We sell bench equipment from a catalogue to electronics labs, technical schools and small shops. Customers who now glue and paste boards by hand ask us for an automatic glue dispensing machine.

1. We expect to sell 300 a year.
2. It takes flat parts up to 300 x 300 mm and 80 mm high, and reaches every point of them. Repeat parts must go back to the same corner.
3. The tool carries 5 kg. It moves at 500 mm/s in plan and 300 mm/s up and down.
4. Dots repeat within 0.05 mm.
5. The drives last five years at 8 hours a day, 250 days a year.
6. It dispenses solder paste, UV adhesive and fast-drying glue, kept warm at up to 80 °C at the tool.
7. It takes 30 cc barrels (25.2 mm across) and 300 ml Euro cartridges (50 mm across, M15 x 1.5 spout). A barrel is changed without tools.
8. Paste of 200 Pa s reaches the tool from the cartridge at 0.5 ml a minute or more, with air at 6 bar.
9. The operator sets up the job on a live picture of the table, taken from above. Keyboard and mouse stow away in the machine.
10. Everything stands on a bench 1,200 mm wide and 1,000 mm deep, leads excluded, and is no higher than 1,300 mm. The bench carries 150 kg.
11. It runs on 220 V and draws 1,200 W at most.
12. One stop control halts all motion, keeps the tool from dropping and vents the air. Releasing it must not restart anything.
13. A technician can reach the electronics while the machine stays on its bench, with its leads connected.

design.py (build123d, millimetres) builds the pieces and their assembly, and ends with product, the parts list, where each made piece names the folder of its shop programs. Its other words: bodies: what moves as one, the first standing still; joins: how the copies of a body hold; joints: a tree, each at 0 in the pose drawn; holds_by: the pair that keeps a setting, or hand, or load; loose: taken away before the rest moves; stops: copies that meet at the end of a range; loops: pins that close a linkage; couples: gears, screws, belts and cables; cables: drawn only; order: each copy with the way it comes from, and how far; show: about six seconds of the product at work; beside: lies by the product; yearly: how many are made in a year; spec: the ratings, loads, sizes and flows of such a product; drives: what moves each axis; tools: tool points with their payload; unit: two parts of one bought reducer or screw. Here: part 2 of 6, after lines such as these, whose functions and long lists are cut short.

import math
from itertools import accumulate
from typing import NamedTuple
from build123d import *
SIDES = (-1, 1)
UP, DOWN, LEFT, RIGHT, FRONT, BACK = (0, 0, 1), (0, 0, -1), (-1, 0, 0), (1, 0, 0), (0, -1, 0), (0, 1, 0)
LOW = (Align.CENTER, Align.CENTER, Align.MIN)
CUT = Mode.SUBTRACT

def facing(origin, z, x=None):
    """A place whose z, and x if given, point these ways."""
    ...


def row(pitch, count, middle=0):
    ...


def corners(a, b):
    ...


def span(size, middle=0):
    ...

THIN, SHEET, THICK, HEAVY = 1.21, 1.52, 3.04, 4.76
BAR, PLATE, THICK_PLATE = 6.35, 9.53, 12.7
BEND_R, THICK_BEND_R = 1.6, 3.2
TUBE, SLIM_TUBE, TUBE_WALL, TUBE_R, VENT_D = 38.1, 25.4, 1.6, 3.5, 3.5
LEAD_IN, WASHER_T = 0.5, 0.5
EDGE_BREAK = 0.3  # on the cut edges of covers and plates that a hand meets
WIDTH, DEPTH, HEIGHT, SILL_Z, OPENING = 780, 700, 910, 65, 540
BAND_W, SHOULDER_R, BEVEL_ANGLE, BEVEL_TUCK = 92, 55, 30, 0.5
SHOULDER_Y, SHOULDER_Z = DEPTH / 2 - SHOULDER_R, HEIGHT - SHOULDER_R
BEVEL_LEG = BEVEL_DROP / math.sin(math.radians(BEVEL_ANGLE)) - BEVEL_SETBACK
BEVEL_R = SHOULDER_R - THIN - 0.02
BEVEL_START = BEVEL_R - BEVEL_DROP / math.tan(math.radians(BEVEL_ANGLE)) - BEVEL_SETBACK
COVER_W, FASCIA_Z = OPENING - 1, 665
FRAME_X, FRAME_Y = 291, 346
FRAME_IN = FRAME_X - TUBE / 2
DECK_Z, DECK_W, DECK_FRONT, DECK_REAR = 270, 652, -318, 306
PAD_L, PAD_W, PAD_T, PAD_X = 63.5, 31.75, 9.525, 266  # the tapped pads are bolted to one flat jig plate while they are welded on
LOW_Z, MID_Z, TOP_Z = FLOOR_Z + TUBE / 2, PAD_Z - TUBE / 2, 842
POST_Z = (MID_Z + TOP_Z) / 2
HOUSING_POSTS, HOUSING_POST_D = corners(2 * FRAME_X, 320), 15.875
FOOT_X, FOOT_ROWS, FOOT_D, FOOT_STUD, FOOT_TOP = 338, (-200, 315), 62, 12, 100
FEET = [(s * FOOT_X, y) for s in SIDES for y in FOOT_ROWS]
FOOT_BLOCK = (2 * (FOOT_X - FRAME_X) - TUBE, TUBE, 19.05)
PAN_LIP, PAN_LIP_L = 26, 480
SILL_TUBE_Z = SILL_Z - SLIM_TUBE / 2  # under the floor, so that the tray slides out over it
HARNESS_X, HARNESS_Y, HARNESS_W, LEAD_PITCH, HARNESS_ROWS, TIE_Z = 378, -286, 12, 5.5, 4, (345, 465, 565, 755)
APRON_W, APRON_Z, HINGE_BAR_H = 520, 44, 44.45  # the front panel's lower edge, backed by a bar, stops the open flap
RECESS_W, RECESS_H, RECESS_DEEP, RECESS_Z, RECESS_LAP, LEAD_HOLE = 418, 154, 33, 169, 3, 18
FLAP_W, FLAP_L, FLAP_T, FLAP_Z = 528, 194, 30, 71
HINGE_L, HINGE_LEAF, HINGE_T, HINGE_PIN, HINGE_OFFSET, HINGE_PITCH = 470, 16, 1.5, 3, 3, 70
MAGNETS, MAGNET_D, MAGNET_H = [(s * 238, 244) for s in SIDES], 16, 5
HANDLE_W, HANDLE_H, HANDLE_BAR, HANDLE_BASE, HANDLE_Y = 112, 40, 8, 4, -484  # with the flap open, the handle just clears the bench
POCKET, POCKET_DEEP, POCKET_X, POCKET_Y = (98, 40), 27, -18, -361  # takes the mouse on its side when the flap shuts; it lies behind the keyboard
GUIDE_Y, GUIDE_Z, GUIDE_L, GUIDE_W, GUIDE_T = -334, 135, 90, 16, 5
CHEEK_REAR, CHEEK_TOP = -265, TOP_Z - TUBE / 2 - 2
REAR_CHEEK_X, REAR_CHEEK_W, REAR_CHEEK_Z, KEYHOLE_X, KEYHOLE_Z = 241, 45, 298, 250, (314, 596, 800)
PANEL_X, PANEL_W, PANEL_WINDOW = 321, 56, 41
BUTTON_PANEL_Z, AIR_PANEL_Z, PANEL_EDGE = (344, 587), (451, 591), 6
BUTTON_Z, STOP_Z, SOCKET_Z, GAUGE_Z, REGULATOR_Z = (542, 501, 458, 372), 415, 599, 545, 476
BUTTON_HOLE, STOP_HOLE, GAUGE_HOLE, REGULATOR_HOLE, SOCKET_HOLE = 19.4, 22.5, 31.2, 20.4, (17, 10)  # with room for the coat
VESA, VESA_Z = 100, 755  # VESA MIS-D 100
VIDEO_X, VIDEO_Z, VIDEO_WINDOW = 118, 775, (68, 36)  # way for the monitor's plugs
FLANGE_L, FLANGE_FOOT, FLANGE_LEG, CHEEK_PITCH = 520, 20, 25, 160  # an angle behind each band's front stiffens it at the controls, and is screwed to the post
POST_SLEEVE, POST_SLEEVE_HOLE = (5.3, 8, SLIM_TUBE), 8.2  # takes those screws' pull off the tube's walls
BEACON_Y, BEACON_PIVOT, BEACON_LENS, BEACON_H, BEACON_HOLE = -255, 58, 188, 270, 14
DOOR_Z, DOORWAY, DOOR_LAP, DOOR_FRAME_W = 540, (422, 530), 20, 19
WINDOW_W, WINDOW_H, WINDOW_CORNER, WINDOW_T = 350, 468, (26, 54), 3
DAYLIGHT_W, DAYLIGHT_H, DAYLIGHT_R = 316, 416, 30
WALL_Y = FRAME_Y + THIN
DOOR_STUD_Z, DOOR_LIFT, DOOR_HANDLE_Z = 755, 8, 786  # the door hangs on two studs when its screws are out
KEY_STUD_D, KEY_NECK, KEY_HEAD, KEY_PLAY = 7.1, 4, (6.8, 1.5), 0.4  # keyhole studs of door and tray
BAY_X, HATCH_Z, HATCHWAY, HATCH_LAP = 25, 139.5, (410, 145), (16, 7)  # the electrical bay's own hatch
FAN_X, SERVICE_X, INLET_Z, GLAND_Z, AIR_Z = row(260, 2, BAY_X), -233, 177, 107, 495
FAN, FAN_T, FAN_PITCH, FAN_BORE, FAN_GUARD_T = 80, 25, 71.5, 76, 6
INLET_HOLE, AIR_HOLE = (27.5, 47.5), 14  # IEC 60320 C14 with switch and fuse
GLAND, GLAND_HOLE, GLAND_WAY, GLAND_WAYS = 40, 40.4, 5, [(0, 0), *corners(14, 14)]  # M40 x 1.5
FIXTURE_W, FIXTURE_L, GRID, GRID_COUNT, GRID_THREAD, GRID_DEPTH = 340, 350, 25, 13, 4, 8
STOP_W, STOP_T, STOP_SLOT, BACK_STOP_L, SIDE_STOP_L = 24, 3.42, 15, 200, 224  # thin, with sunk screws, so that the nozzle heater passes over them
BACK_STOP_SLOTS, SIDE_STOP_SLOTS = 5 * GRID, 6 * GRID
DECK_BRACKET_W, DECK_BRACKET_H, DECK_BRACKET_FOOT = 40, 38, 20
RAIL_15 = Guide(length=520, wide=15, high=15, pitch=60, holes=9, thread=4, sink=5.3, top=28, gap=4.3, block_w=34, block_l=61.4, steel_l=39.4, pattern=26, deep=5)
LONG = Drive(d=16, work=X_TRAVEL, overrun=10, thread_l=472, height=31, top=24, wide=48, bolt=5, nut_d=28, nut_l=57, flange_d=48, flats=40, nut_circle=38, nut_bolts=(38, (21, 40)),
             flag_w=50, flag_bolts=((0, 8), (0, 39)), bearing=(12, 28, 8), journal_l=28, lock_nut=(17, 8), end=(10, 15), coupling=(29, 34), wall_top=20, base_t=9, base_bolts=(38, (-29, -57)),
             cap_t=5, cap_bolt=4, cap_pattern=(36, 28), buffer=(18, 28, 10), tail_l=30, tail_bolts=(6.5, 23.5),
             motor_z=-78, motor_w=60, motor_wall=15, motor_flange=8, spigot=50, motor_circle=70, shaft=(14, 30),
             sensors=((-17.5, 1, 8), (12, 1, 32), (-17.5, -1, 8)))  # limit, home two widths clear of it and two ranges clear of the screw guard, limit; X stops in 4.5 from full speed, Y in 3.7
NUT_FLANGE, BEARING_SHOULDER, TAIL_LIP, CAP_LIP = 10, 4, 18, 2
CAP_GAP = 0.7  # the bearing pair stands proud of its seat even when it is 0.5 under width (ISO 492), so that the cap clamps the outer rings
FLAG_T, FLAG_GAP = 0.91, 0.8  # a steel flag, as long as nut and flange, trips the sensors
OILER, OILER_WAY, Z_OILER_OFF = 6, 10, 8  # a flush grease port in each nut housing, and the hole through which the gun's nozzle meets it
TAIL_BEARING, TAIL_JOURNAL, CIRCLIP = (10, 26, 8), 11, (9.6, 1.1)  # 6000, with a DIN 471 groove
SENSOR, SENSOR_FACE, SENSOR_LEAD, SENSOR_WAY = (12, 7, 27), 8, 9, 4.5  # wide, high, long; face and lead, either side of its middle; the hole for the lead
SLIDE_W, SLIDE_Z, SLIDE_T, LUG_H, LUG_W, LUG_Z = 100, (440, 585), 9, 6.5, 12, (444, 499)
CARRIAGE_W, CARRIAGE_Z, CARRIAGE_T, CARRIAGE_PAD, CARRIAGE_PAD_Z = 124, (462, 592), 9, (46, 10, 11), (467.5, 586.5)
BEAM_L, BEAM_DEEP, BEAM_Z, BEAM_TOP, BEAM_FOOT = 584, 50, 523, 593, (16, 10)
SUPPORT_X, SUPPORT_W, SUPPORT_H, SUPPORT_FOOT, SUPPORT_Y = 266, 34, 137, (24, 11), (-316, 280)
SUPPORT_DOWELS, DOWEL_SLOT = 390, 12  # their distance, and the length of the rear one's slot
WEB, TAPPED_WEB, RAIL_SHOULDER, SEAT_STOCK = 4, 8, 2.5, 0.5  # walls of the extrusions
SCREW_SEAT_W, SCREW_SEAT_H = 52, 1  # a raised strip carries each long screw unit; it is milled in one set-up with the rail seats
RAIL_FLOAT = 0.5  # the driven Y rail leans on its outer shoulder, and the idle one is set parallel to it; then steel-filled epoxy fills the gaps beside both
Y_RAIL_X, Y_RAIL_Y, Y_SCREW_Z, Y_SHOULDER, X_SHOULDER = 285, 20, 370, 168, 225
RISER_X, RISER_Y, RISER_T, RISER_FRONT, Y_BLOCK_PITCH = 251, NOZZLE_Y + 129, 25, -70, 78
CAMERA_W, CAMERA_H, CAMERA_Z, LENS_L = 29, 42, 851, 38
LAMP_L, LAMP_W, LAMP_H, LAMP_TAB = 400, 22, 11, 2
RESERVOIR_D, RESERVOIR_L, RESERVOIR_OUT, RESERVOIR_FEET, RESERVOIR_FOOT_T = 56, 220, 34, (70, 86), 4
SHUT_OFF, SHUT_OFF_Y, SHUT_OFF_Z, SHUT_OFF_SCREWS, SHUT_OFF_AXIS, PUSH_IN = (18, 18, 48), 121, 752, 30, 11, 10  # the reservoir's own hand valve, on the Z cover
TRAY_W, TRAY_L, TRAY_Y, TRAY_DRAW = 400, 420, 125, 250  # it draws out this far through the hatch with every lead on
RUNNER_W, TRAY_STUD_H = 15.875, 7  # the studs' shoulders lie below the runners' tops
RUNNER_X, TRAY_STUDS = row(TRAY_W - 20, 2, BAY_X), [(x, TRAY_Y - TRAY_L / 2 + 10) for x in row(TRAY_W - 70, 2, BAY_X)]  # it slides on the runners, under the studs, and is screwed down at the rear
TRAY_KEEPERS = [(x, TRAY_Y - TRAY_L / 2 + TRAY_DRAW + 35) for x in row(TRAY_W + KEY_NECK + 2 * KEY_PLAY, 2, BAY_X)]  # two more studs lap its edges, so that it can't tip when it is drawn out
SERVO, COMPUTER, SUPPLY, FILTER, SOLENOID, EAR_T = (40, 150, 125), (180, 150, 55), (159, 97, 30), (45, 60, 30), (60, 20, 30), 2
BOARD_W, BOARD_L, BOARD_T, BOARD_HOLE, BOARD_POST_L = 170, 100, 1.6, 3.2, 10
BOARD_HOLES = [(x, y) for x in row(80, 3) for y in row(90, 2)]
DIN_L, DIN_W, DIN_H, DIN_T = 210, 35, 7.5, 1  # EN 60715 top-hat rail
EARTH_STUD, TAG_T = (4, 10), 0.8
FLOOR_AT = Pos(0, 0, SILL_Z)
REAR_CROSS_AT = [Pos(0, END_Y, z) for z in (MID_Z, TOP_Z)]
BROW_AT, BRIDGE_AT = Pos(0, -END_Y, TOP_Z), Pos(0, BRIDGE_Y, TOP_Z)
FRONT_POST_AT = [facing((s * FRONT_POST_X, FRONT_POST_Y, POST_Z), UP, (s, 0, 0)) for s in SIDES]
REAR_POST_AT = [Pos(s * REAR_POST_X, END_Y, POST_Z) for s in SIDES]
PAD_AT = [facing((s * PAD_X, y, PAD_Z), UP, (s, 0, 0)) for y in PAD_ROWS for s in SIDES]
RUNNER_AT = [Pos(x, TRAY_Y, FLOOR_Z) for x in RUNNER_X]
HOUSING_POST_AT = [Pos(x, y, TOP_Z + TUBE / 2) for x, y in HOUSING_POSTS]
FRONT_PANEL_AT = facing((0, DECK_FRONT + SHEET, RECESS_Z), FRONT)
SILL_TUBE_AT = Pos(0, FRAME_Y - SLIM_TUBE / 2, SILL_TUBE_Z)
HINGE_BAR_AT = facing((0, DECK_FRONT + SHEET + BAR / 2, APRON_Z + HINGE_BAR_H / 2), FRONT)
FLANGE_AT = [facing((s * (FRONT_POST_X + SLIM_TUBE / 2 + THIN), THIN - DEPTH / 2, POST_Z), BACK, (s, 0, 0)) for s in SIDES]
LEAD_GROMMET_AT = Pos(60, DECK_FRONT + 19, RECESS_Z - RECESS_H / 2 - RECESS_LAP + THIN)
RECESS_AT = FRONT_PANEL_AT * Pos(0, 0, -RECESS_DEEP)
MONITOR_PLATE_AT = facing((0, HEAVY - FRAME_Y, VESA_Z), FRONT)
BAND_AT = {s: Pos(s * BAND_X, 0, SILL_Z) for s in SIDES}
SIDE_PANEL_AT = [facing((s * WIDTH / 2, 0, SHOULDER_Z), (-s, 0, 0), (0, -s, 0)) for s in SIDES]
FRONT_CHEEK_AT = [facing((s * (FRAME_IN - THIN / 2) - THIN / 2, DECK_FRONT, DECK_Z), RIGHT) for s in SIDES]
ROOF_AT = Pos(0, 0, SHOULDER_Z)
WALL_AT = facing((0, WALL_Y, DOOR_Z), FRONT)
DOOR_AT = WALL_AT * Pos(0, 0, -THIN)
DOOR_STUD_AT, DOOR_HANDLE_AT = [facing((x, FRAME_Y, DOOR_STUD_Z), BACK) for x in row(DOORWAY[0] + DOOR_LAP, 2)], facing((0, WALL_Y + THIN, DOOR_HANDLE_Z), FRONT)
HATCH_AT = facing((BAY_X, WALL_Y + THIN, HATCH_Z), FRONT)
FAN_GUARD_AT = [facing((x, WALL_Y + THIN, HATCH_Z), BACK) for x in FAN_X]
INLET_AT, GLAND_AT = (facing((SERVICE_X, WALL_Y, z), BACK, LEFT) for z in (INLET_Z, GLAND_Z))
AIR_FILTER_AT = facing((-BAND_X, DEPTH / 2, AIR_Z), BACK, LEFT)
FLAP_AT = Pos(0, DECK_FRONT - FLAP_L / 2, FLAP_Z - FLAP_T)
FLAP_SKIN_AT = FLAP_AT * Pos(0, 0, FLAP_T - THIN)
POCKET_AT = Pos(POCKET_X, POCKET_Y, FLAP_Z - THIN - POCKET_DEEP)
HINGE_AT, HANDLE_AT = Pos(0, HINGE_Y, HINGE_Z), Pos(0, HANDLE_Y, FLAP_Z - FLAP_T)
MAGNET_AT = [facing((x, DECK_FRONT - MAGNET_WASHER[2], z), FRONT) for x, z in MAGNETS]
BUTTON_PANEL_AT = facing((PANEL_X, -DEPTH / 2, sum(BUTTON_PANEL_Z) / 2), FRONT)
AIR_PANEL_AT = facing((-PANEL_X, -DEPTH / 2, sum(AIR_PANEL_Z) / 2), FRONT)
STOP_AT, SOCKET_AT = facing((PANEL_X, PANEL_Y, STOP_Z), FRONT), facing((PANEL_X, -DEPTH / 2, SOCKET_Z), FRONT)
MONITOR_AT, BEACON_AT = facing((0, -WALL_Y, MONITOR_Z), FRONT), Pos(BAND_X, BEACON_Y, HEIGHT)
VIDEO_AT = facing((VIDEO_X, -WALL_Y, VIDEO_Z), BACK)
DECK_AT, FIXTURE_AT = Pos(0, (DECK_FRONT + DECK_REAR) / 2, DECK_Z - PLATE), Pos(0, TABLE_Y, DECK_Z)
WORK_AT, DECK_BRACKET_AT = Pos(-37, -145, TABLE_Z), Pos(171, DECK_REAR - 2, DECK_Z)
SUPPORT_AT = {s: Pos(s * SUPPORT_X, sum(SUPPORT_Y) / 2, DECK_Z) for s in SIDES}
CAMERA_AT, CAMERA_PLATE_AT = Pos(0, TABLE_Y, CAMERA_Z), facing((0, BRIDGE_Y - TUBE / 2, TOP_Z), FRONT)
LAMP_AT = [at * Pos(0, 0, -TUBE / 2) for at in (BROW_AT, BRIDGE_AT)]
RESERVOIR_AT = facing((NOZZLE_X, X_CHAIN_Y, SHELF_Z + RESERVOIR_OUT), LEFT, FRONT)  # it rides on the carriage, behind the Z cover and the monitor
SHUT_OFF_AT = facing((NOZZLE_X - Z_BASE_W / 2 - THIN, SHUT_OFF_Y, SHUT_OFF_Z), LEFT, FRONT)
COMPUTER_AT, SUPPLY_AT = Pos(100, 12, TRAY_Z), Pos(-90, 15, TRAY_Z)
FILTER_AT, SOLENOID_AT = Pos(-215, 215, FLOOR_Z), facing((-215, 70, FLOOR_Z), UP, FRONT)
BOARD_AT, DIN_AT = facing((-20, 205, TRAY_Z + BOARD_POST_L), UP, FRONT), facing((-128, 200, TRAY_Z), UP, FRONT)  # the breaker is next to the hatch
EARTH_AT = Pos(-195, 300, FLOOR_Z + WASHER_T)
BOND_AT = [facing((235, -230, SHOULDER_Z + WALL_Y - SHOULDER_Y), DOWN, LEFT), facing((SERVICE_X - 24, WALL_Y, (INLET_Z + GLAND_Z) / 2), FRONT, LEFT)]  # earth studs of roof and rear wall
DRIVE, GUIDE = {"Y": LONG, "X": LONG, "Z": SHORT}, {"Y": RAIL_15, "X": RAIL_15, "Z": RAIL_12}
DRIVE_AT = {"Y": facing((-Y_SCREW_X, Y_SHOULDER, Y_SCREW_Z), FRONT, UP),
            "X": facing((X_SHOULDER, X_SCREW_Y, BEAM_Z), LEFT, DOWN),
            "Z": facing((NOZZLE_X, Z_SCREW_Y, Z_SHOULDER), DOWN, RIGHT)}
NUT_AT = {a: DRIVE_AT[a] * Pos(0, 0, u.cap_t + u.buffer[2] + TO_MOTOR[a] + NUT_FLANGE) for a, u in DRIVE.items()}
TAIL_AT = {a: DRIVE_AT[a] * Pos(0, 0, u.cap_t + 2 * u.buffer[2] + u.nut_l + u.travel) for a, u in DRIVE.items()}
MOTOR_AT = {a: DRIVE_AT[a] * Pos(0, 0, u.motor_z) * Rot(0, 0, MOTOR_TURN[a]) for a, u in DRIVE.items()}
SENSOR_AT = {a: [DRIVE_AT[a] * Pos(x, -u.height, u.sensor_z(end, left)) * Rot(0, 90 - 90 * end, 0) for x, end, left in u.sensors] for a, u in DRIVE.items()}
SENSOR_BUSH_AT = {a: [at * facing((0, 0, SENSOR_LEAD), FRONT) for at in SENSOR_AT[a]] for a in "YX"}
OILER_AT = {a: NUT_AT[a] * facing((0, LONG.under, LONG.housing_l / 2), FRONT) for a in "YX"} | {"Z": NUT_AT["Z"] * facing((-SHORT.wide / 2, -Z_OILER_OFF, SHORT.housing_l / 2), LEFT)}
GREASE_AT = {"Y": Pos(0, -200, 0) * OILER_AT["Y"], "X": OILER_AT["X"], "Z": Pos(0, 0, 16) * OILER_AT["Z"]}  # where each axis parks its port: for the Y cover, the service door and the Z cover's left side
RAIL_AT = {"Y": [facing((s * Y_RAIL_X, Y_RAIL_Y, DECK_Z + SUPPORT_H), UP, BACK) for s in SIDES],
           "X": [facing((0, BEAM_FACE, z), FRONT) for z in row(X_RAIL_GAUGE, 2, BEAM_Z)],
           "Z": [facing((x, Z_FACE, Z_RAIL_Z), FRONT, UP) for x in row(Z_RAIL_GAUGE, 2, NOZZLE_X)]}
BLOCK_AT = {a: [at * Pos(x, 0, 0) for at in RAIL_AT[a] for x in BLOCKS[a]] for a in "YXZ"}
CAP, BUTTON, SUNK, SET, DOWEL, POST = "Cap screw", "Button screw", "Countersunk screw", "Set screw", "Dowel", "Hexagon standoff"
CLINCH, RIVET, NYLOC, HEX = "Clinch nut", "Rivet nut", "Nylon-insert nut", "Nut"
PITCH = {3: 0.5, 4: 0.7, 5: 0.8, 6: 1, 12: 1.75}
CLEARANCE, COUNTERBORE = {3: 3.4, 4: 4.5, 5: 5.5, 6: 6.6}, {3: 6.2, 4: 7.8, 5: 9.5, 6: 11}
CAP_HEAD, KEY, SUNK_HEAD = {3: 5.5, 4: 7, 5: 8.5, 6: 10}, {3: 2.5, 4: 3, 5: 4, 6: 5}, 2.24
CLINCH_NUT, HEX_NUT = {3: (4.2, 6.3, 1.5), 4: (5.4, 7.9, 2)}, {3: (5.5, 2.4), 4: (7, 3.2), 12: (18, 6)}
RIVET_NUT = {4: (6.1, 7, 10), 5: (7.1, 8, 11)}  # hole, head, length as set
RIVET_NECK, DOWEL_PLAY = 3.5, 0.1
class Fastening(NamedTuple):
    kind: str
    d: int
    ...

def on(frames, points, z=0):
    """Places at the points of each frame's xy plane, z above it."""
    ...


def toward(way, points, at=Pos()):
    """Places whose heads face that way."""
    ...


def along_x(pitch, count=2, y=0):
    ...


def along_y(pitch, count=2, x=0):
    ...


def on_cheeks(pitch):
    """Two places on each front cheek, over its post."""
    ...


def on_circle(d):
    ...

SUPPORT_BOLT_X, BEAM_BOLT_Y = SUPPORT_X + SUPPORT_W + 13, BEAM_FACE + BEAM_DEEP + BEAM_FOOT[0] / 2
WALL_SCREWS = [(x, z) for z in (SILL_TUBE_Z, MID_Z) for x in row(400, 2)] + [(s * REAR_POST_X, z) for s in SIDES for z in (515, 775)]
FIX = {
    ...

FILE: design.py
    "solenoid": Fastening(BUTTON, 4, 6, EAR_T + SHEET, on(SOLENOID_AT, along_y(SOLENOID[1] + 14), EAR_T), nut=CLINCH),
    "supply": Fastening(BUTTON, 3, 6, THICK, toward(DOWN, [(x, y, -THICK) for x, y in corners(117, 77)], SUPPLY_AT)),
    "DIN rail": Fastening(BUTTON, 4, 6, DIN_T + THICK, on(DIN_AT, along_x(DIN_L - 14), DIN_T), nut=CLINCH),
    "board posts": Fastening(POST, 3, 6, 0, on(BOARD_AT, BOARD_HOLES, -BOARD_POST_L)),
    "board": Fastening(BUTTON, 3, 6, BOARD_T, on(BOARD_AT, BOARD_HOLES, BOARD_T)),
    "earth": Fastening(BUTTON, 4, 6, TAG_T + WASHER_T + SHEET, on(EARTH_AT, [(0, 0)], TAG_T), nut=CLINCH),
    "camera plate": Fastening(CAP, 4, 14, HEAVY, on(CAMERA_PLATE_AT, along_x(56), HEAVY), nut=RIVET),
    "camera": Fastening(CAP, 3, 8, HEAVY, toward(BACK, [(x, CAMERA_W / 2 + HEAVY, 26 + z) for x, z in corners(20, 12)], CAMERA_AT)),
    "lamps": Fastening(BUTTON, 4, 10, LAMP_TAB, [p for at in LAMP_AT for p in toward(DOWN, [(x, 0, -LAMP_TAB) for x in row(LAMP_L + 16, 2)], at)], nut=RIVET),
    "reservoir": Fastening(BUTTON, 4, 10, RESERVOIR_FOOT_T + THICK, toward(BACK, [(x, RESERVOIR_FOOT_T - RESERVOIR_OUT, z) for x, z in corners(*RESERVOIR_FEET)], RESERVOIR_AT), nut=CLINCH),
    "shut-off": Fastening(BUTTON, 3, 6, EAR_T + THIN, on(SHUT_OFF_AT, along_x(SHUT_OFF_SCREWS), EAR_T), nut=CLINCH),
    "front cheeks": Fastening(BUTTON, 4, 10, THIN, on_cheeks(3 * CHEEK_PITCH), nut=RIVET),
    "housing fronts": Fastening(BUTTON, 4, 30, SLIM_TUBE + 2 * THIN, on_cheeks(CHEEK_PITCH), nut=CLINCH),
    "rear cheeks": Fastening(BUTTON, 5, 12, THIN, toward(FRONT, [(s * KEYHOLE_X, FRAME_Y - TUBE - THIN, z) for s in SIDES for z in KEYHOLE_Z]), nut=RIVET),
    "rear wall": Fastening(BUTTON, 4, 10, WASHER_T + THIN, toward(BACK, [(x, WALL_Y + WASHER_T, z) for x, z in WALL_SCREWS]), nut=RIVET, toothed=True),
    "roof": Fastening(BUTTON, 4, 10, WASHER_T + THIN, [facing((x, e * (WALL_Y + WASHER_T), TOP_Z), (0, e, 0)) for e in SIDES for x in row(400, 2)], nut=RIVET, toothed=True),
    "door": Fastening(BUTTON, 4, 6, WASHER_T + 2 * THIN, toward(BACK, [(x, WALL_Y + THIN + WASHER_T, z) for x in row(DOORWAY[0] + DOOR_LAP, 2) for z in (260, 535, 795)]), nut=CLINCH, toothed=True),
    "door handle": Fastening(BUTTON, 4, 10, THIN + SHEET, on(DOOR_HANDLE_AT, along_x(HANDLE_W - HANDLE_BAR), THIN + SHEET)),
    "hatch": Fastening(BUTTON, 4, 6, WASHER_T + 2 * THIN, toward(DOWN, [(x, y, -WASHER_T) for x, y in corners(HATCHWAY[0] + HATCH_LAP[0], 110)], HATCH_AT), nut=CLINCH, toothed=True),
    "window": Fastening(BUTTON, 4, 10, THIN + WINDOW_T, toward(BACK, [(x, WALL_Y + THIN, DOOR_Z + z) for x, z in corners(284, 436)]), nut=NYLOC),
    "fans": Fastening(CAP, 4, 40, FAN_GUARD_T + THIN + FAN_T, on(FAN_GUARD_AT, corners(FAN_PITCH, FAN_PITCH), FAN_GUARD_T), nut=NYLOC),
    "inlet": Fastening(SUNK, 3, 8, 3 + THIN, on(INLET_AT, along_x(40), 3), nut=CLINCH),
    "air filter": Fastening(BUTTON, 4, 6, EAR_T + THIN, on(AIR_FILTER_AT, along_x(56, y=13), EAR_T), nut=CLINCH),
    "housing tops": Fastening(BUTTON, 5, 8, THIN, toward(UP, [(x, y, HEIGHT) for x, y in HOUSING_POSTS])),
    "housing sills": Fastening(BUTTON, 4, 6, WASHER_T + SHEET + THIN, [facing((s * (WIDTH / 2 + WASHER_T), y, SILL_Z + 16), (s, 0, 0)) for s in SIDES for y in row(210, 3)], nut=CLINCH, toothed=True),
    "button panel": Fastening(BUTTON, 3, 6, SHEET + THIN, on(BUTTON_PANEL_AT, along_y(BUTTON_PANEL_Z[1] - BUTTON_PANEL_Z[0] - 2 * PANEL_EDGE), SHEET), nut=CLINCH),
    "air panel": Fastening(BUTTON, 3, 6, SHEET + THIN, on(AIR_PANEL_AT, along_y(AIR_PANEL_Z[1] - AIR_PANEL_Z[0] - 2 * PANEL_EDGE), SHEET), nut=CLINCH),
    "socket": Fastening(BUTTON, 3, 6, 2 + THIN, on(SOCKET_AT, along_x(30), 2), nut=CLINCH),
    "beacon": Fastening(BUTTON, 4, 10, 6 + THIN, on(BEACON_AT, on_circle(58), 6), nut=CLINCH),
    "monitor": Fastening(CAP, 4, 14, HEAVY + THIN, toward(BACK, [(x, HEAVY - FRAME_Y, VESA_Z + z) for x, z in corners(VESA, VESA)])),
    "magnets": Fastening(SUNK, 3, 10, 2 * HINGE_OFFSET - 0.4 + SHEET, on(MAGNET_AT, [(0, 0)], MAGNET_H - 0.4), nut=CLINCH),
    "fixed leaf": Fastening(BUTTON, 4, 8, HINGE_T + SHEET, toward(FRONT, [(x, HINGE_OFFSET - HINGE_T, 8) for x in row(HINGE_PITCH, 7)], HINGE_AT)),
    "flap leaf": Fastening(BUTTON, 4, 6, HINGE_T + THIN, toward(UP, [(x, -8, HINGE_T - HINGE_OFFSET) for x in row(HINGE_PITCH, 6)], HINGE_AT), nut=CLINCH),
    "handle": Fastening(BUTTON, 4, 10, THIN, on(HANDLE_AT, along_x(HANDLE_W - HANDLE_BAR), THIN)),
}
ON_TRAY, ON_FLOOR = ("servos", "computer", "DIN rail"), ("housing sills", "earth", "filter", "solenoid")
BLOCK_SCREW = {"Y": (25, RISER_T), "X": (8, CARRIAGE_T), "Z": (8, SLIDE_T)}  # length, and the plate that it goes through
HOUSING_SCREW = {"Y": (20, PLATE, 0), "X": (12, CARRIAGE_T - 5.5, 5.5), "Z": (12, SLIDE_T - 4.5, 4.5)}  # length, grip, counterbore
for a, u in DRIVE.items():
    g = GUIDE[a]
    block_grip = BLOCK_SCREW[a][0] - g.deep + 0.5
    FIX |= {
        f"{a} rails": Fastening(CAP, g.thread, 16 if g is RAIL_15 else 10, g.high - g.sink, on(RAIL_AT[a], along_x(g.pitch, g.holes), g.high - g.sink), g.sink),
        f"{a} blocks": Fastening(CAP, g.thread, BLOCK_SCREW[a][0], block_grip, on(BLOCK_AT[a], corners(g.pattern, g.pattern), g.top + block_grip), BLOCK_SCREW[a][1] - block_grip),
        f"{a} bracket": Fastening(CAP, u.bolt, 16, u.base_t, toward(BACK, [(x, u.base_t - u.height, z) for x in row(u.base_bolts[0], 2) for z in u.base_bolts[1]], DRIVE_AT[a])),
        f"{a} tail": Fastening(CAP, u.bolt, 55 if u is LONG else 40, u.height + u.tail_top, toward(BACK, [(x, u.tail_top, z) for x in row(u.base_bolts[0], 2) for z in u.tail_bolts], TAIL_AT[a])),
        f"{a} cap": Fastening(SUNK, u.cap_bolt, 12 if u is LONG else 10, u.cap_t, on(DRIVE_AT[a], corners(*u.cap_pattern), u.cap_t)),  # the gap under the cap stays open: crosswise, with thread lock, M4 at 0.7 N m and M3 at 0.3 N m
        f"{a} motor": Fastening(CAP, u.bolt, 16 if u is LONG else 12, u.motor_flange, toward(DOWN, [(x, y, -u.motor_flange) for x, y in on_circle(u.motor_circle)], MOTOR_AT[a])),
        f"{a} nut": Fastening(CAP, u.bolt, 20 if u is LONG else 16, NUT_FLANGE, toward(DOWN, [(x, y, -NUT_FLANGE) for x, y in on_circle(u.nut_circle)], NUT_AT[a])),
        f"{a} housing": Fastening(CAP, u.bolt, *HOUSING_SCREW[a][:2], toward(BACK, [(x, u.top + HOUSING_SCREW[a][1], z) for x in row(u.nut_bolts[0], 2) for z in u.nut_bolts[1]], NUT_AT[a]), HOUSING_SCREW[a][2]),
        f"{a} sensors": Fastening(CAP, 3, 10, 3.5, [at * facing((0, 3.5, 0), BACK) for at in SENSOR_AT[a]], SENSOR[1] - 3.5),
        f"{a} flag": Fastening(BUTTON, 3, 5, FLAG_T, toward(FRONT, [(x, u.under - FLAG_T, z) for x, z in u.flag_bolts], NUT_AT[a])),
    }
    if u is LONG:  # two dowels between the bolts of the bracket, and two of the tail block
        FIX[f"{a} dowels"] = Fastening(DOWEL, 6, 16, u.base_t, [at * facing((x, u.base_t - u.height, sum(bolts) / 2), BACK)
                                                                for at, bolts in ((DRIVE_AT[a], u.base_bolts[1]), (TAIL_AT[a], u.tail_bolts)) for x in row(u.base_bolts[0], 2)])


# ================================================================ features
def block(x, y, z, mode=Mode.ADD):
    """A box between the limits x, y and z."""
    with Locations((sum(x) / 2, sum(y) / 2, sum(z) / 2)):
        Box(abs(x[1] - x[0]), abs(y[1] - y[0]), abs(z[1] - z[0]), mode=mode)


def rod(d, limits, points=((0, 0),), plane=Plane.XY, mode=Mode.ADD):
    """Cylinders at the points of a plane, between two heights over it."""
    with Locations(*on(plane.location, points, min(limits))):
        Cylinder(d / 2, abs(limits[1] - limits[0]), align=LOW, mode=mode)


def raised(sketch, limits, plane=Plane.XY, mode=Mode.ADD):
    """A sketch extruded between two heights over a plane."""
    extrude(sketch.moved(plane.offset(min(limits)).location), abs(limits[1] - limits[0]), dir=plane.z_dir, mode=mode)


def turned(*profile, mode=Mode.ADD):
    """A profile of (radius, z) revolved about z."""
    revolve(outline(*profile).moved(Plane.XZ.location), Axis.Z, mode=mode)


def outline(*points):
    """A polygon of (x, y), or (x, y, corner radius)."""
    with BuildSketch(mode=Mode.PRIVATE) as sketch:
        Polygon(*[p[:2] for p in points], align=None)
        for x, y, r in (p for p in points if len(p) > 2):
            fillet(sketch.vertices().sort_by_distance((x, y, 0))[0], r)
    return sketch.sketch


def rounded(w, h, r, points=((0, 0),)):
    with BuildSketch(mode=Mode.PRIVATE) as sketch:
        with Locations(*points):
            RectangleRounded(w, h, r)
    return sketch.sketch


def slots(length, w, points, angle=0):
    with BuildSketch(mode=Mode.PRIVATE) as sketch:
        with Locations(*points):
            SlotOverall(length, w, rotation=angle)
    return sketch.sketch


def hexagon(flats):
    with BuildSketch(mode=Mode.PRIVATE) as sketch:
        RegularPolygon(flats / 2, 6, major_radius=False)
    return sketch.sketch


def bend_section(t, leg, angle=90, r=BEND_R, start=0):
    """Sheet that leaves y = 0 to t at x = start, turns toward +y and runs on by leg."""
    with BuildSketch(mode=Mode.PRIVATE) as sketch:
        with BuildLine():
            inner, outer = (CenterArc((start, r + t), radius, -90, angle) for radius in (r, r + t))
            Polyline(inner @ 1, inner @ 1 + (inner % 1) * leg, outer @ 1 + (outer % 1) * leg, outer @ 1)
            Polyline(inner @ 0, *([(0, t), (0, 0)] if start else []), outer @ 0)
        make_face()
    return sketch.sketch


def flange(middle, out, up, length, t, leg, angle=90, r=BEND_R):
    """A bend and its leg, on the sheet's edge whose outer side has its middle there."""
    raised(bend_section(t, leg, angle, r), span(length), Plane(middle, x_dir=out, z_dir=Vector(out).cross(Vector(up))))


def pan(w, length, high, t):
    """A sheet with four sides folded up, its corners relieved and open for the weld."""
    bend = BEND_R + t
    block(span(w - 2 * bend), span(length - 2 * bend), (0, t))
    for s in SIDES:
        flange((s * (w / 2 - bend), 0, 0), (s, 0, 0), UP, length - 2 * bend, t, high - bend)
        flange((0, s * (length / 2 - bend), 0), (0, s, 0), UP, w - 2 * bend, t, high - bend)


def drill(at, fix, d, start, end):
    """Holes on a fastening's axes, between two depths under the heads, in the piece that stands at `at`."""
    with Locations(*[at.inverse() * place * Pos(0, 0, -end) for place in fix.places]):
        Cylinder(d / 2, end - start, align=LOW, mode=CUT)


def countersink(places, d):
    with Locations(*places):
        Cone(0, d / 2, d / 2, align=(Align.CENTER, Align.CENTER, Align.MAX), mode=CUT)


def clear(at, *names):
    """Clearance holes, with their counterbores or countersinks."""
    for fix in map(FIX.get, names):
        drill(at, fix, CLEARANCE[fix.d], 0, fix.grip)
        if fix.sink:
            drill(at, fix, COUNTERBORE[fix.d], -fix.sink, 0)
        if fix.kind == SUNK:
            countersink([at.inverse() * place for place in fix.places], SUNK_HEAD * fix.d)


def loose(at, *names, play=1.5):
    """Wide holes, where a cover meets the welded frame."""
    for fix in map(FIX.get, names):
        drill(at, fix, fix.d + play, 0, fix.grip)


def thread_depth(fix):
    return math.ceil(fix.length - fix.grip + 1.5 * PITCH[fix.d])


def tap(at, *names, through=0):
    """Tapped holes: through that thickness, or blind with the tap drill running on."""
    for fix in map(FIX.get, names):
        end = fix.grip + (through or thread_depth(fix))
        drill(at, fix, fix.d, fix.grip, end)
        if not through:
            drill(at, fix, fix.d - PITCH[fix.d], end, end + 3 * PITCH[fix.d])


def ream(at, *names, through=RISER_T):
    """A dowel is tight in the lower piece, and the upper one lifts off it."""
    for fix in map(FIX.get, names):
        drill(at, fix, fix.d + DOWEL_PLAY, 0, fix.grip)
        drill(at, fix, fix.d, fix.grip, fix.grip + through)


def rivet(at, *names):
    """Countersunk holes for blind rivet nuts in a tube's wall."""
    for fix in map(FIX.get, names):
        hole, head, _ = RIVET_NUT[fix.d]
        drill(at, fix, hole, fix.grip, fix.grip + TUBE_WALL)
        countersink([at.inverse() * place * Pos(0, 0, -fix.grip) for place in fix.places], head)


def clinch(at, *names):
    for fix in map(FIX.get, names):
        drill(at, fix, CLINCH_NUT[fix.d][0], 0, fix.grip)


def seat(d, mouth, floor):
    """A bore along z with a lead-in at its mouth."""
    into = math.copysign(LEAD_IN, floor - mouth)
    turned((0, mouth), (d / 2 + LEAD_IN, mouth), (d / 2, mouth + into), (d / 2, floor), (0, floor), mode=CUT)


def break_edges(*faces):
    """Breaks the cut edges round these faces, but not the lines where two of them meet."""
    edges = [edge for face in faces for edge in face.edges()]
    chamfer([edge for edge in edges if edges.count(edge) == 1], EDGE_BREAK)


def skin_at(cover, point):
    """The face at a point of a bent cover, with all that run on from it smoothly."""
    faces = [cover.faces().sort_by_distance(point)[0]]
    for face in faces:
        faces += [other for edge in face.edges() for other in cover.faces()
                  if other not in faces and edge in other.edges() and other.normal_at(edge @ 0.5).dot(face.normal_at(edge @ 0.5)) > 0.999]
    return faces


def grease_way(at, a):
    """In line with the port of axis a, through the piece that stands at `at`."""
    rod(OILER_WAY, (0, BEAM_DEEP), plane=Plane(at.inverse() * GREASE_AT[a]), mode=CUT)


# ================================================================ welded frame
def square_tube(length, plane, size=TUBE):
    raised(rounded(size, size, TUBE_R), span(length), plane)
    raised(rounded(size - 2 * TUBE_WALL, size - 2 * TUBE_WALL, TUBE_R - TUBE_WALL), span(length), plane, CUT)


def make_side_rail():
    with BuildPart() as rail:
        square_tube(2 * FRAME_Y, Plane.XZ)
    return rail.part


def make_cross_tube():
    with BuildPart() as tube:
        square_tube(2 * FRAME_IN, Plane.YZ)
        rod(VENT_D, (0, TUBE), plane=Plane.XZ, mode=CUT)
    return tube.part


def make_rear_cross_tube():
    with BuildPart() as tube:
        square_tube(2 * FRAME_IN, Plane.YZ)
        rod(VENT_D, (0, TUBE), plane=Plane.XZ, mode=CUT)
        rivet(REAR_CROSS_AT[0], "rear wall")
    return tube.part


def make_brow_tube():
    with BuildPart() as tube:
        square_tube(2 * FRAME_IN, Plane.YZ)
        rivet(BROW_AT, "roof", "lamps")
    return tube.part


def make_camera_bridge():
    with BuildPart() as tube:
        square_tube(2 * FRAME_IN, Plane.YZ)
        rivet(BRIDGE_AT, "camera plate", "lamps")
    return tube.part


def make_leg():
    with BuildPart() as leg:
        square_tube(MID_Z - LOW_Z - TUBE, Plane.XY)
        rod(VENT_D, (0, TUBE), plane=Plane.XZ, mode=CUT)
    return leg.part


def make_front_post():
    with BuildPart() as post:
        square_tube(TOP_Z - MID_Z - TUBE, Plane.XY, SLIM_TUBE)  # slim, to pass beside the buttons
        rivet(FRONT_POST_AT[1], "front cheeks")
        drill(FRONT_POST_AT[1], FIX["housing fronts"], POST_SLEEVE_HOLE, THIN, THIN + SLIM_TUBE)
    return post.part


def make_rear_post():
    with BuildPart() as post:
        square_tube(TOP_Z - MID_Z - TUBE, Plane.XY)
        for at in REAR_POST_AT:  # drilled for either side
            rivet(at, "rear cheeks", "rear wall")
    return post.part


def make_sill_tube():
    with BuildPart() as tube:
        square_tube(2 * FRAME_X + TUBE, Plane.YZ, SLIM_TUBE)
        rivet(SILL_TUBE_AT, "rear wall")
    return tube.part


def make_hinge_bar():
    """Takes the pull of the hinge and the push of the open flap to the side rails."""
    with BuildPart() as bar:
        Box(2 * FRAME_IN, HINGE_BAR_H, BAR)
        tap(HINGE_BAR_AT, "fixed leaf", through=BAR)
    return bar.part


def make_harness_bar():
    """Holds the leads that rise in the right housing clear of the X motor, and stays when the housing comes off."""
    foot, half, end, arm = FRAME_X + TUBE / 2 - HARNESS_X, HARNESS_W / 2, TOP_Z - POST_Z + 10, 20
    with BuildPart() as bar:
        raised(outline((foot, -end), (half, -end, 6), (half, end, 6), (foot, end), (foot, end - arm), (-half, end - arm, 6), (-half, arm - end, 6), (foot, arm - end)), (0, THICK))
    return bar.part

def make_deck_pad():
    with BuildPart() as pad:
        Box(PAD_L, PAD_W, PAD_T, align=LOW)
        tap(PAD_AT[0], "deck", through=PAD_T)
    return pad.part


def make_tray_runner():
    with BuildPart() as runner:
        Box(RUNNER_W, TRAY_L, BAR, align=LOW)
        tap(RUNNER_AT[0], "tray", through=BAR)
    return runner.part


def make_foot_block():
    with BuildPart() as foot:
        Box(*FOOT_BLOCK, align=LOW)
        Hole(FOOT_STUD / 2)
    return foot.part


def make_housing_post():
    with BuildPart() as post:
        Cylinder(HOUSING_POST_D / 2, HEIGHT - THIN - TOP_Z - TUBE / 2, align=LOW)
        tap(HOUSING_POST_AT[0], "housing tops")
    return post.part


def make_floor_pan():
    side, end, band = WIDTH / 2 - THIN - SHEET - BEND_R, DEPTH / 2 - 2, OPENING / 2 + BAND_W - 3
    half = [(FRAME_IN, DECK_FRONT + SHEET + BAR), (FRAME_IN, -end), (band, -end), (side, -SHOULDER_Y - 5), (side, SHOULDER_Y + 5), (band, end), (FRAME_IN, end), (FRAME_IN, FRAME_Y)]
    with BuildPart() as floor:
        raised(outline(*half, *[(-x, y) for x, y in reversed(half)]), (0, SHEET))
        break_edges(floor.faces().sort_by(Axis.Z)[0])
        block((-side, side), span(PAN_LIP_L), (0, SHEET))  # the sheet runs on into the lips
        for s in SIDES:
            flange((s * side, 0, 0), (s, 0, 0), UP, PAN_LIP_L, SHEET, PAN_LIP - SHEET - BEND_R)
        rod(FOOT_STUD + 1.5, (0, SHEET), FEET, mode=CUT)
        rod(KEY_STUD_D, (0, SHEET), TRAY_STUDS + TRAY_KEEPERS, mode=CUT)
        clinch(FLOOR_AT, *ON_FLOOR)
    return floor.part


def make_monitor_plate():
    top = TOP_Z - TUBE / 2 - VESA_Z
    with BuildPart() as plate:
        raised(outline((-65, -65, 8), (65, -65, 8), (85, top), (-85, top)), (0, HEAVY))
        raised(rounded(70, 70, 10), (0, HEAVY), mode=CUT)
        clear(MONITOR_PLATE_AT, "monitor")
    return plate.part


# ================================================================ covers
def make_front_panel():
    with BuildPart() as panel:
        block(span(2 * FRAME_IN), (SILL_Z - RECESS_Z, DECK_Z - PLATE - 0.5 - RECESS_Z), (0, SHEET))
        block(span(APRON_W), (APRON_Z - RECESS_Z, 0), (0, SHEET))
        raised(rounded(RECESS_W, RECESS_H, 2), (0, SHEET), mode=CUT)
        break_edges(panel.faces().sort_by(Axis.Z)[-1])
        clinch(FRONT_PANEL_AT, "magnets")
        clear(FRONT_PANEL_AT, "fixed leaf")
    return panel.part


def make_keyboard_recess():
    with BuildPart() as recess:
        pan(RECESS_W + 2 * RECESS_LAP, RECESS_H + 2 * RECESS_LAP, RECESS_DEEP, THIN)
        rod(LEAD_HOLE, (-THIN, 0), plane=Plane(RECESS_AT.inverse() * LEAD_GROMMET_AT), mode=CUT)
    return recess.part


def panel_window(limits):
    return rounded(PANEL_WINDOW, limits[1] - limits[0] - 4 * PANEL_EDGE - 2, 3)


def arch(width, half_depth, top, t, front_leg, rear_leg):
    """Sheet rolled down over both shoulders."""
    block(span(width), span(2 * SHOULDER_Y), (top - t, top))
    for e, leg in zip(SIDES, (front_leg, rear_leg)):
        flange((0, e * SHOULDER_Y, top), (0, e, 0), DOWN, width, t, leg, r=half_depth - SHOULDER_Y - t)


def make_left_band():
    at = BAND_AT[-1]
    with BuildPart() as band:
        arch(BAND_W, DEPTH / 2, HEIGHT - SILL_Z, THIN, SHOULDER_Z - SILL_Z, SHOULDER_Z - SILL_Z)
        break_edges(*skin_at(band, (0, 0, HEIGHT - SILL_Z)))
        raised(panel_window(AIR_PANEL_Z), (-THIN, 0), Plane(at.inverse() * AIR_PANEL_AT), CUT)
        rod(AIR_HOLE, (-THIN, 0), plane=Plane(at.inverse() * AIR_FILTER_AT), mode=CUT)
        clinch(at, "air panel", "air filter")
        clear(at, "housing tops")
    return band.part


def make_right_band():
    at = BAND_AT[1]
    with BuildPart() as band:
        arch(BAND_W, DEPTH / 2, HEIGHT - SILL_Z, THIN, SHOULDER_Z - SILL_Z, SHOULDER_Z - SILL_Z)
        break_edges(*skin_at(band, (0, 0, HEIGHT - SILL_Z)))
        raised(panel_window(BUTTON_PANEL_Z), (-THIN, 0), Plane(at.inverse() * BUTTON_PANEL_AT), CUT)
        raised(rounded(*SOCKET_HOLE, 1), (-THIN, 0), Plane(at.inverse() * SOCKET_AT), CUT)
        rod(BEACON_HOLE, (-THIN, 0), plane=Plane(at.inverse() * BEACON_AT), mode=CUT)  # the beacon's lead
        clinch(at, "button panel", "socket", "beacon")
        clear(at, "housing tops")
    return band.part


def make_side_panel(deburred=True):
    """The housing's outer face with its three bevels. The origin lies outside, midway between the shoulders' centres; z points inward."""
    high = SHOULDER_Z - SILL_Z
    with BuildPart() as panel:
        block(span(2 * (SHOULDER_Y + BEVEL_START)), (-high, 0), (0, THIN))
        block(span(2 * SHOULDER_Y), (0, BEVEL_START), (0, THIN))
        flange((0, BEVEL_START, 0), BACK, UP, 2 * SHOULDER_Y, THIN, BEVEL_LEG, BEVEL_ANGLE)
        for s in SIDES:
            flange((s * (SHOULDER_Y + BEVEL_START), -high / 2, 0), (s, 0, 0), UP, high, THIN, BEVEL_LEG, BEVEL_ANGLE)
        if deburred:  # all round outside, and inside along the lower edge, where a hand lifts the housing
            break_edges(*skin_at(panel, (0, 0, 0)))
            chamfer(ShapeList(skin_at(panel, (0, 0, THIN))).edges().group_by(Axis.Y)[0], EDGE_BREAK)
        clear(SIDE_PANEL_AT[0], "housing sills")
    return panel.part


def make_shoulder_corner():
    """The quarter cone that carries the bevel round a shoulder."""
    with BuildPart() as corner:
        revolve(bend_section(THIN, BEVEL_LEG + 2 * THIN, BEVEL_ANGLE, start=BEVEL_START).moved(Plane.XZ.location), Axis.Z, 90)
        rod(2 * BEVEL_R, (0, SHOULDER_R), mode=Mode.INTERSECT)  # trimmed to lie inside the band
    return corner.part


def make_housing_flange():
    """Its foot is spot-welded behind the band, and its leg lies on the front post"""
    bend = BEND_R + THIN
    with BuildPart() as angle:
        block((-FLANGE_FOOT, -bend), span(FLANGE_L), (0, THIN))
        flange((-bend, 0, 0), RIGHT, UP, FLANGE_L, THIN, FLANGE_LEG - bend)
        clinch(FLANGE_AT[1], "housing fronts")
    return angle.part


def make_front_cheek():
    front, rear, low, top = 2 - DEPTH / 2 - DECK_FRONT, CHEEK_REAR - DECK_FRONT, SILL_Z - DECK_Z, CHEEK_TOP - DECK_Z
    notch = (SUPPORT_Y[0] - 2 - DECK_FRONT, SUPPORT_H + 4)  # round the Y support
    with BuildPart() as cheek:
        raised(outline((front, low), (-2, low), (-2, 1), (notch[0], 1), (*notch, 2), (rear, notch[1], 3), (rear, top, 3), (front, top)), (0, THIN))
        clear(FRONT_CHEEK_AT[1], "front cheeks")
        loose(FRONT_CHEEK_AT[1], "housing fronts")
    return cheek.part


def make_flap_guide():
    with BuildPart() as guide:
        raised(rounded(GUIDE_L, GUIDE_W, 4), (0, GUIDE_T))
    return guide.part


def make_right_rear_cheek():
    high, flat = CHEEK_TOP - REAR_CHEEK_Z, REAR_CHEEK_W - BEND_R - THIN
    with BuildPart() as cheek:
        raised(outline((0, 0, 8), (flat, 0), (flat, high), (0, high, 8)), (0, THIN), Plane.XZ)
        flange((flat, 0, high / 2), RIGHT, FRONT, high, THIN, 12)
        raised(slots(15.5, CLEARANCE[5], [(KEYHOLE_X - REAR_CHEEK_X + 4, z - REAR_CHEEK_Z) for z in KEYHOLE_Z]), (0, THIN), Plane.XZ, CUT)
    return cheek.part


def make_left_rear_cheek():
    with BuildPart() as cheek:
        add(make_right_rear_cheek())
        mirror(about=Plane.YZ, mode=Mode.REPLACE)
    return cheek.part


def make_roof():
    with BuildPart() as roof:  # follows the housings' shoulders
        arch(COVER_W, WALL_Y, WALL_Y - SHOULDER_Y, THIN, SHOULDER_Z - FASCIA_Z, SHOULDER_Z - TOP_Z + 12)
        break_edges(*skin_at(roof, (0, 0, WALL_Y - SHOULDER_Y)))
        raised(rounded(*VIDEO_WINDOW, 6), (0, THIN), Plane(ROOF_AT.inverse() * VIDEO_AT), CUT)
        rod(EARTH_STUD[0], (0, THIN), plane=Plane(ROOF_AT.inverse() * BOND_AT[0]), mode=CUT)
        loose(ROOF_AT, "roof")
        loose(ROOF_AT, "monitor", play=4)
    return roof.part


def make_rear_wall():
    with BuildPart() as wall:
        block(span(COVER_W), (SILL_TUBE_Z - 10 - DOOR_Z, TOP_Z - 13 - DOOR_Z), (0, THIN))
        raised(rounded(*DOORWAY, 3), (0, THIN), mode=CUT)
        raised(rounded(*HATCHWAY, 3, [(BAY_X, HATCH_Z - DOOR_Z)]), (0, THIN), mode=CUT)
        break_edges(wall.faces().sort_by(Axis.Z)[0])
        raised(rounded(*INLET_HOLE, 1, [(SERVICE_X, INLET_Z - DOOR_Z)]), (0, THIN), mode=CUT)
        rod(GLAND_HOLE, (0, THIN), [(SERVICE_X, GLAND_Z - DOOR_Z)], mode=CUT)
        rod(KEY_STUD_D, (0, THIN), [(at.position.X, DOOR_STUD_Z - DOOR_Z) for at in DOOR_STUD_AT], mode=CUT)
        rod(EARTH_STUD[0], (0, THIN), plane=Plane(WALL_AT.inverse() * BOND_AT[1]), mode=CUT)
        loose(WALL_AT, "rear wall")
        clinch(WALL_AT, "door", "hatch", "inlet")
    return wall.part


def make_bay_hatch():
    with BuildPart() as hatch:
        raised(rounded(*(size + 2 * lap for size, lap in zip(HATCHWAY, HATCH_LAP)), 6), (0, THIN))
        break_edges(hatch.faces().sort_by(Axis.Z)[0])
        rod(FAN_BORE, (0, THIN), [(x - BAY_X, 0) for x in FAN_X], mode=CUT)
        clear(HATCH_AT, "hatch", "fans")
    return hatch.part


def make_service_door():
    with BuildPart() as door:
        raised(rounded(DOORWAY[0] + 2 * DOOR_LAP, DOORWAY[1] + 2 * DOOR_LAP, 6, [(0, -5)]), (0, THIN))
        raised(rounded(DAYLIGHT_W, DAYLIGHT_H, DAYLIGHT_R), (0, THIN), mode=CUT)
        break_edges(door.faces().sort_by(Axis.Z)[0])
        for at in DOOR_STUD_AT:  # keyholes
            x, y = at.position.X, DOOR_STUD_Z - DOOR_Z
            raised(slots(DOOR_LIFT + CLEARANCE[KEY_NECK], CLEARANCE[KEY_NECK], [(x, y - DOOR_LIFT / 2)], 90), (0, THIN), mode=CUT)
            rod(KEY_HEAD[0] + 1.2, (0, THIN), [(x, y - DOOR_LIFT)], mode=CUT)
        clear(DOOR_AT, "door", "window", "door handle")
    return door.part


def make_door_frame():
    """Stiffens the door, and centres it in the doorway, with room above to lift it off its studs."""
    w, h = DOORWAY[0] - 3, DOORWAY[1] - 3 - DOOR_LIFT
    with BuildPart() as frame:
        with BuildSketch(), Locations((0, -DOOR_LIFT / 2)):
            RectangleRounded(w, h, 3)
            RectangleRounded(w - 2 * DOOR_FRAME_W, h - 2 * DOOR_FRAME_W, 3, mode=CUT)
        extrude(amount=SHEET)
        clear(WALL_AT, "door handle")
    return frame.part


def make_window():
    x, y = WINDOW_W / 2, WINDOW_H / 2
    half = [(x - WINDOW_CORNER[0], -y), (x, WINDOW_CORNER[1] - y), (x, y - WINDOW_CORNER[1]), (x - WINDOW_CORNER[0], y)]
    with BuildPart() as window:
        raised(outline(*[(s * u, s * v, 3) for s in SIDES for u, v in half]), (0, WINDOW_T))
        drill(WALL_AT, FIX["window"], CLEARANCE[5], 0, THIN + WINDOW_T)  # wide, so that the acrylic can grow
    return window.part


def make_flap_pan():
    with BuildPart() as flap:
        pan(FLAP_W, FLAP_L, FLAP_T - THIN, THIN)
        clear(FLAP_AT, "handle")
    return flap.part


def make_flap_skin():
    with BuildPart() as skin:
        raised(rounded(FLAP_W, FLAP_L, 2.5), (0, THIN))
        drill(FLAP_SKIN_AT, FIX["handle"], 10, -FLAP_T, 0)  # the driver's way to the handle screws
        raised(rounded(*POCKET, 3), (0, FLAP_T), Plane(FLAP_SKIN_AT.inverse() * POCKET_AT), CUT)
        break_edges(skin.faces().sort_by(Axis.Z)[-1])
        clinch(FLAP_SKIN_AT, "flap leaf")
    return skin.part


def make_mouse_pocket():
    with BuildPart() as pocket:
        pan(*(size + 2 * RECESS_LAP for size in POCKET), POCKET_DEEP, THIN)
    return pocket.part


def make_button_panel():
    middle = sum(BUTTON_PANEL_Z) / 2
    with BuildPart() as panel:
        raised(rounded(PANEL_W, BUTTON_PANEL_Z[1] - BUTTON_PANEL_Z[0], 7), (0, SHEET))
        break_edges(panel.faces().sort_by(Axis.Z)[-1])
        rod(BUTTON_HOLE, (0, SHEET), [(0, z - middle) for z in BUTTON_Z], mode=CUT)
        rod(STOP_HOLE, (0, SHEET), [(0, STOP_Z - middle)], mode=CUT)  # IEC 60947-5-1, 22 mm
        clear(BUTTON_PANEL_AT, "button panel")
    return panel.part


def make_air_panel():
    middle = sum(AIR_PANEL_Z) / 2
    with BuildPart() as panel:
        raised(rounded(PANEL_W, AIR_PANEL_Z[1] - AIR_PANEL_Z[0], 7), (0, SHEET))
        break_edges(panel.faces().sort_by(Axis.Z)[-1])
        raised(rounded(GAUGE_HOLE, GAUGE_HOLE, 0.5, [(0, GAUGE_Z - middle)]), (0, SHEET), mode=CUT)
        rod(REGULATOR_HOLE, (0, SHEET), [(0, REGULATOR_Z - middle)], mode=CUT)
        clear(AIR_PANEL_AT, "air panel")
    return panel.part


# ================================================================ table
def make_deck():
    with BuildPart() as deck:
        raised(rounded(DECK_W, DECK_REAR - DECK_FRONT, 3), (0, PLATE))
        break_edges(deck.faces().sort_by(Axis.Z)[-1])
        clear(DECK_AT, "deck")
        tap(DECK_AT, "supports", "fixture", "deck bracket", through=PLATE)
        ream(DECK_AT, "support dowels", "fixture dowels")
    return deck.part


def make_fixture_plate():
    with BuildPart() as plate:
        raised(rounded(FIXTURE_W, FIXTURE_L, 4), (0, PLATE))
        break_edges(plate.faces().sort_by(Axis.Z)[-1])
        with Locations((0, 0, PLATE)), GridLocations(GRID, GRID, GRID_COUNT, GRID_COUNT):
            CounterBoreHole((GRID_THREAD - PITCH[GRID_THREAD]) / 2, GRID_THREAD / 2, GRID_DEPTH)  # drilled through, tapped from above
        clear(FIXTURE_AT, "fixture")
        ream(FIXTURE_AT, "fixture dowels")
    return plate.part


def stop_bar(length, pitch):
    way, head = CLEARANCE[GRID_THREAD], SUNK_HEAD * GRID_THREAD
    with BuildPart() as bar:
        raised(rounded(length, STOP_W, 2), (0, STOP_T))
        raised(slots(STOP_SLOT, way, along_x(pitch), 90), (0, STOP_T), mode=CUT)
        extrude(slots(STOP_SLOT - way + head, head, along_x(pitch), 90).moved(Pos(0, 0, STOP_T)), (way - head) / 2, taper=45, mode=CUT)
    return bar.part


def make_back_stop():
    return stop_bar(BACK_STOP_L, BACK_STOP_SLOTS)


def make_side_stop():
    return stop_bar(SIDE_STOP_L, SIDE_STOP_SLOTS)


def make_deck_bracket():
    half, bend = DECK_BRACKET_W / 2, BEND_R + SHEET
    with BuildPart() as bracket:
        raised(outline((-half, bend), (half, bend), (half, 9), (0, DECK_BRACKET_H + 8, 7), (-half, 9)), (0, SHEET), Plane.XZ)
        flange((0, 0, bend), DOWN, FRONT, DECK_BRACKET_W, SHEET, DECK_BRACKET_FOOT - bend)
        rod(7, (0, SHEET), [(0, DECK_BRACKET_H - 8)], Plane.XZ, CUT)
        clear(DECK_BRACKET_AT, "deck bracket")
    return bracket.part


# ================================================================ screw drives: X and Y share every piece
def motor_bracket(a):
    """A base with two walls: one seats the bearing pair, the other centres the motor."""
    u = DRIVE[a]
    wall, motor_wall = -2 * u.bearing[2] - BEARING_SHOULDER, u.motor_z + u.motor_wall
    with BuildPart() as bracket:
        block(span(u.wide), (-u.height, u.base_t - u.height), (u.motor_z, wall))
        block(span(u.wide), (-u.height, u.wall_top), (wall, -CAP_GAP))
        block(span(u.motor_w), (-u.height, u.motor_w / 2), (u.motor_z, motor_wall))
        seat(u.bearing[1], -CAP_GAP, -2 * u.bearing[2])
        rod(u.bearing[1] - 2 * CAP_LIP, (wall, 0), mode=CUT)
        seat(u.spigot, u.motor_z, motor_wall + LEAD_IN)
        clear(DRIVE_AT[a], f"{a} bracket")
        tap(DRIVE_AT[a], f"{a} cap", f"{a} motor")
        if u is LONG:
            ream(DRIVE_AT[a], f"{a} dowels")
    return bracket.part


def bearing_cap(a):
    u = DRIVE[a]
    with BuildPart() as cap:
        raised(rounded(u.wide, 2 * u.wall_top, 3), (0, u.cap_t))
        Hole(u.bearing[1] / 2 - CAP_LIP)
        clear(DRIVE_AT[a], f"{a} cap")
    return cap.part


def nut_housing(a):
    u = DRIVE[a]
    with BuildPart() as housing:
        block(span(u.wide), (u.under, u.top), (0, u.housing_l))
        seat(u.nut_d, 0, u.housing_l)
        rod(OILER, (-u.wide / 2, 0), plane=Plane(NUT_AT[a].inverse() * OILER_AT[a]), mode=CUT)
        tap(NUT_AT[a], f"{a} nut", f"{a} housing", f"{a} flag")
    return housing.part


def sensor_flag(a):
    """It reaches under the nut's steel flange too, so that the sensors meet one edge only."""
    u = DRIVE[a]
    with BuildPart() as flag:
        raised(rounded(u.flag_w, u.nut_l, 1, [(0, u.nut_l / 2 - NUT_FLANGE)]), (-u.under, FLAG_T - u.under), Plane.XZ)
        if u is LONG:
            rod(OILER_WAY, (0, FLAG_T), plane=Plane(NUT_AT[a].inverse() * OILER_AT[a]), mode=CUT)
        clear(NUT_AT[a], f"{a} flag")
    return flag.part


def tail_block(a):
    """Carries the far buffer and, on the long screws, the floating bearing."""
    u = DRIVE[a]
    with BuildPart() as tail:
        block(span(u.wide), (-u.height, u.tail_top), (0, u.tail_l))
        Hole(u.buffer[0] / 2)
        if u is LONG:
            seat(TAIL_BEARING[1], u.tail_l, TAIL_LIP)
            dowels = FIX[f"{a} dowels"]
            drill(TAIL_AT[a], dowels, dowels.d + DOWEL_PLAY, dowels.grip - u.height - u.tail_top, dowels.grip)
        clear(TAIL_AT[a], f"{a} tail")
    return tail.part


def sensor_ways(at, a):
    """A hole under each sensor leads its cable into the extrusion."""
    for place in SENSOR_BUSH_AT[a]:
        rod(SENSOR_WAY, (0, TAPPED_WEB + SCREW_SEAT_H), plane=Plane(at.inverse() * place), mode=CUT)


def make_motor_bracket():
    return motor_bracket("X")


def make_z_motor_bracket():
    return motor_bracket("Z")


def make_bearing_cap():
    return bearing_cap("X")


def make_z_bearing_cap():
    return bearing_cap("Z")


def make_nut_housing():
    return nut_housing("Y")


def make_z_nut_housing():
    return nut_housing("Z")


def make_sensor_flag():
    return sensor_flag("Y")


def make_z_sensor_flag():
    return sensor_flag("Z")


def make_tail_block():
    return tail_block("X")


def make_z_end_block():
    return tail_block("Z")


# ================================================================ Y axis
def cell(x, y):
    """One hollow of an extrusion."""
    return rounded(abs(x[1] - x[0]), y[1] - y[0], 2, [(sum(x) / 2, sum(y) / 2)])


def support_section(s, stock=0):
    """The Y support's extrusion for side s. With stock on its rail seat and its screw seat it is one section for both sides, two tonnes a year"""
    toe, shoulder, top, middle = SUPPORT_W + SUPPORT_FOOT[0], Y_RAIL_X - SUPPORT_X + RAIL_15.wide / 2 + (-stock if stock else RAIL_FLOAT * (s > 0)), SUPPORT_H + RAIL_SHOULDER, SUPPORT_H / 2
    strip, (low, high) = SUPPORT_W + SCREW_SEAT_H + (stock if s < 0 else SEAT_STOCK), span(SCREW_SEAT_W, Y_SCREW_Z - DECK_Z)
    edge = Y_RAIL_X - SUPPORT_X - RAIL_15.wide / 2 - RAIL_FLOAT + stock  # the rail's inner edge, which backs the epoxy
    points = [(0, 0), (toe, 0), (toe, SUPPORT_FOOT[1], 1), (SUPPORT_W, SUPPORT_FOOT[1], 2), (SUPPORT_W, low), (strip, low), (strip, high), (SUPPORT_W, high),
              (SUPPORT_W, top, 1), (shoulder, top), (shoulder, SUPPORT_H + stock), (edge, SUPPORT_H + stock), (edge, top), (0, top, 1)]
    with BuildSketch(mode=Mode.PRIVATE) as section:
        add(outline(*[(s * x, *rest) for x, *rest in points][::s]))
        add(cell((s * WEB, s * (SUPPORT_W - WEB)), (6, middle - WEB)), mode=CUT)
        add(cell((s * WEB, s * (SUPPORT_W - TAPPED_WEB)), (middle, SUPPORT_H - TAPPED_WEB)), mode=CUT)
    return section.sketch


def dowel_slot(s):
    """The front dowel places a support; the rear one only squares it"""
    return slots(DOWEL_SLOT, FIX["support dowels"].d + DOWEL_PLAY, [(s * (SUPPORT_BOLT_X - SUPPORT_X), SUPPORT_DOWELS / 2)], 90)


def support(s):
    raised(support_section(s), span(SUPPORT_Y[1] - SUPPORT_Y[0]), Plane.XZ)
    clear(SUPPORT_AT[s], "supports")
    ream(SUPPORT_AT[s], "support dowels")
    raised(dowel_slot(s), (0, SUPPORT_FOOT[1]), mode=CUT)
    tap(SUPPORT_AT[s], "Y rails", "Y covers", through=TAPPED_WEB)


def make_drive_support():
    wall = TAPPED_WEB + SCREW_SEAT_H
    with BuildPart() as left:
        support(-1)
        tap(SUPPORT_AT[-1], "Y bracket", "Y tail", "Y sensors", through=wall)
        tap(SUPPORT_AT[-1], "screw guard")
        ream(SUPPORT_AT[-1], "Y dowels", through=wall)
        sensor_ways(SUPPORT_AT[-1], "Y")
        grease_way(SUPPORT_AT[-1], "Y")
    return left.part


def make_idle_support():
    with BuildPart() as right:
        support(1)
        tap(SUPPORT_AT[1], "chain tray", through=WEB)
    return right.part
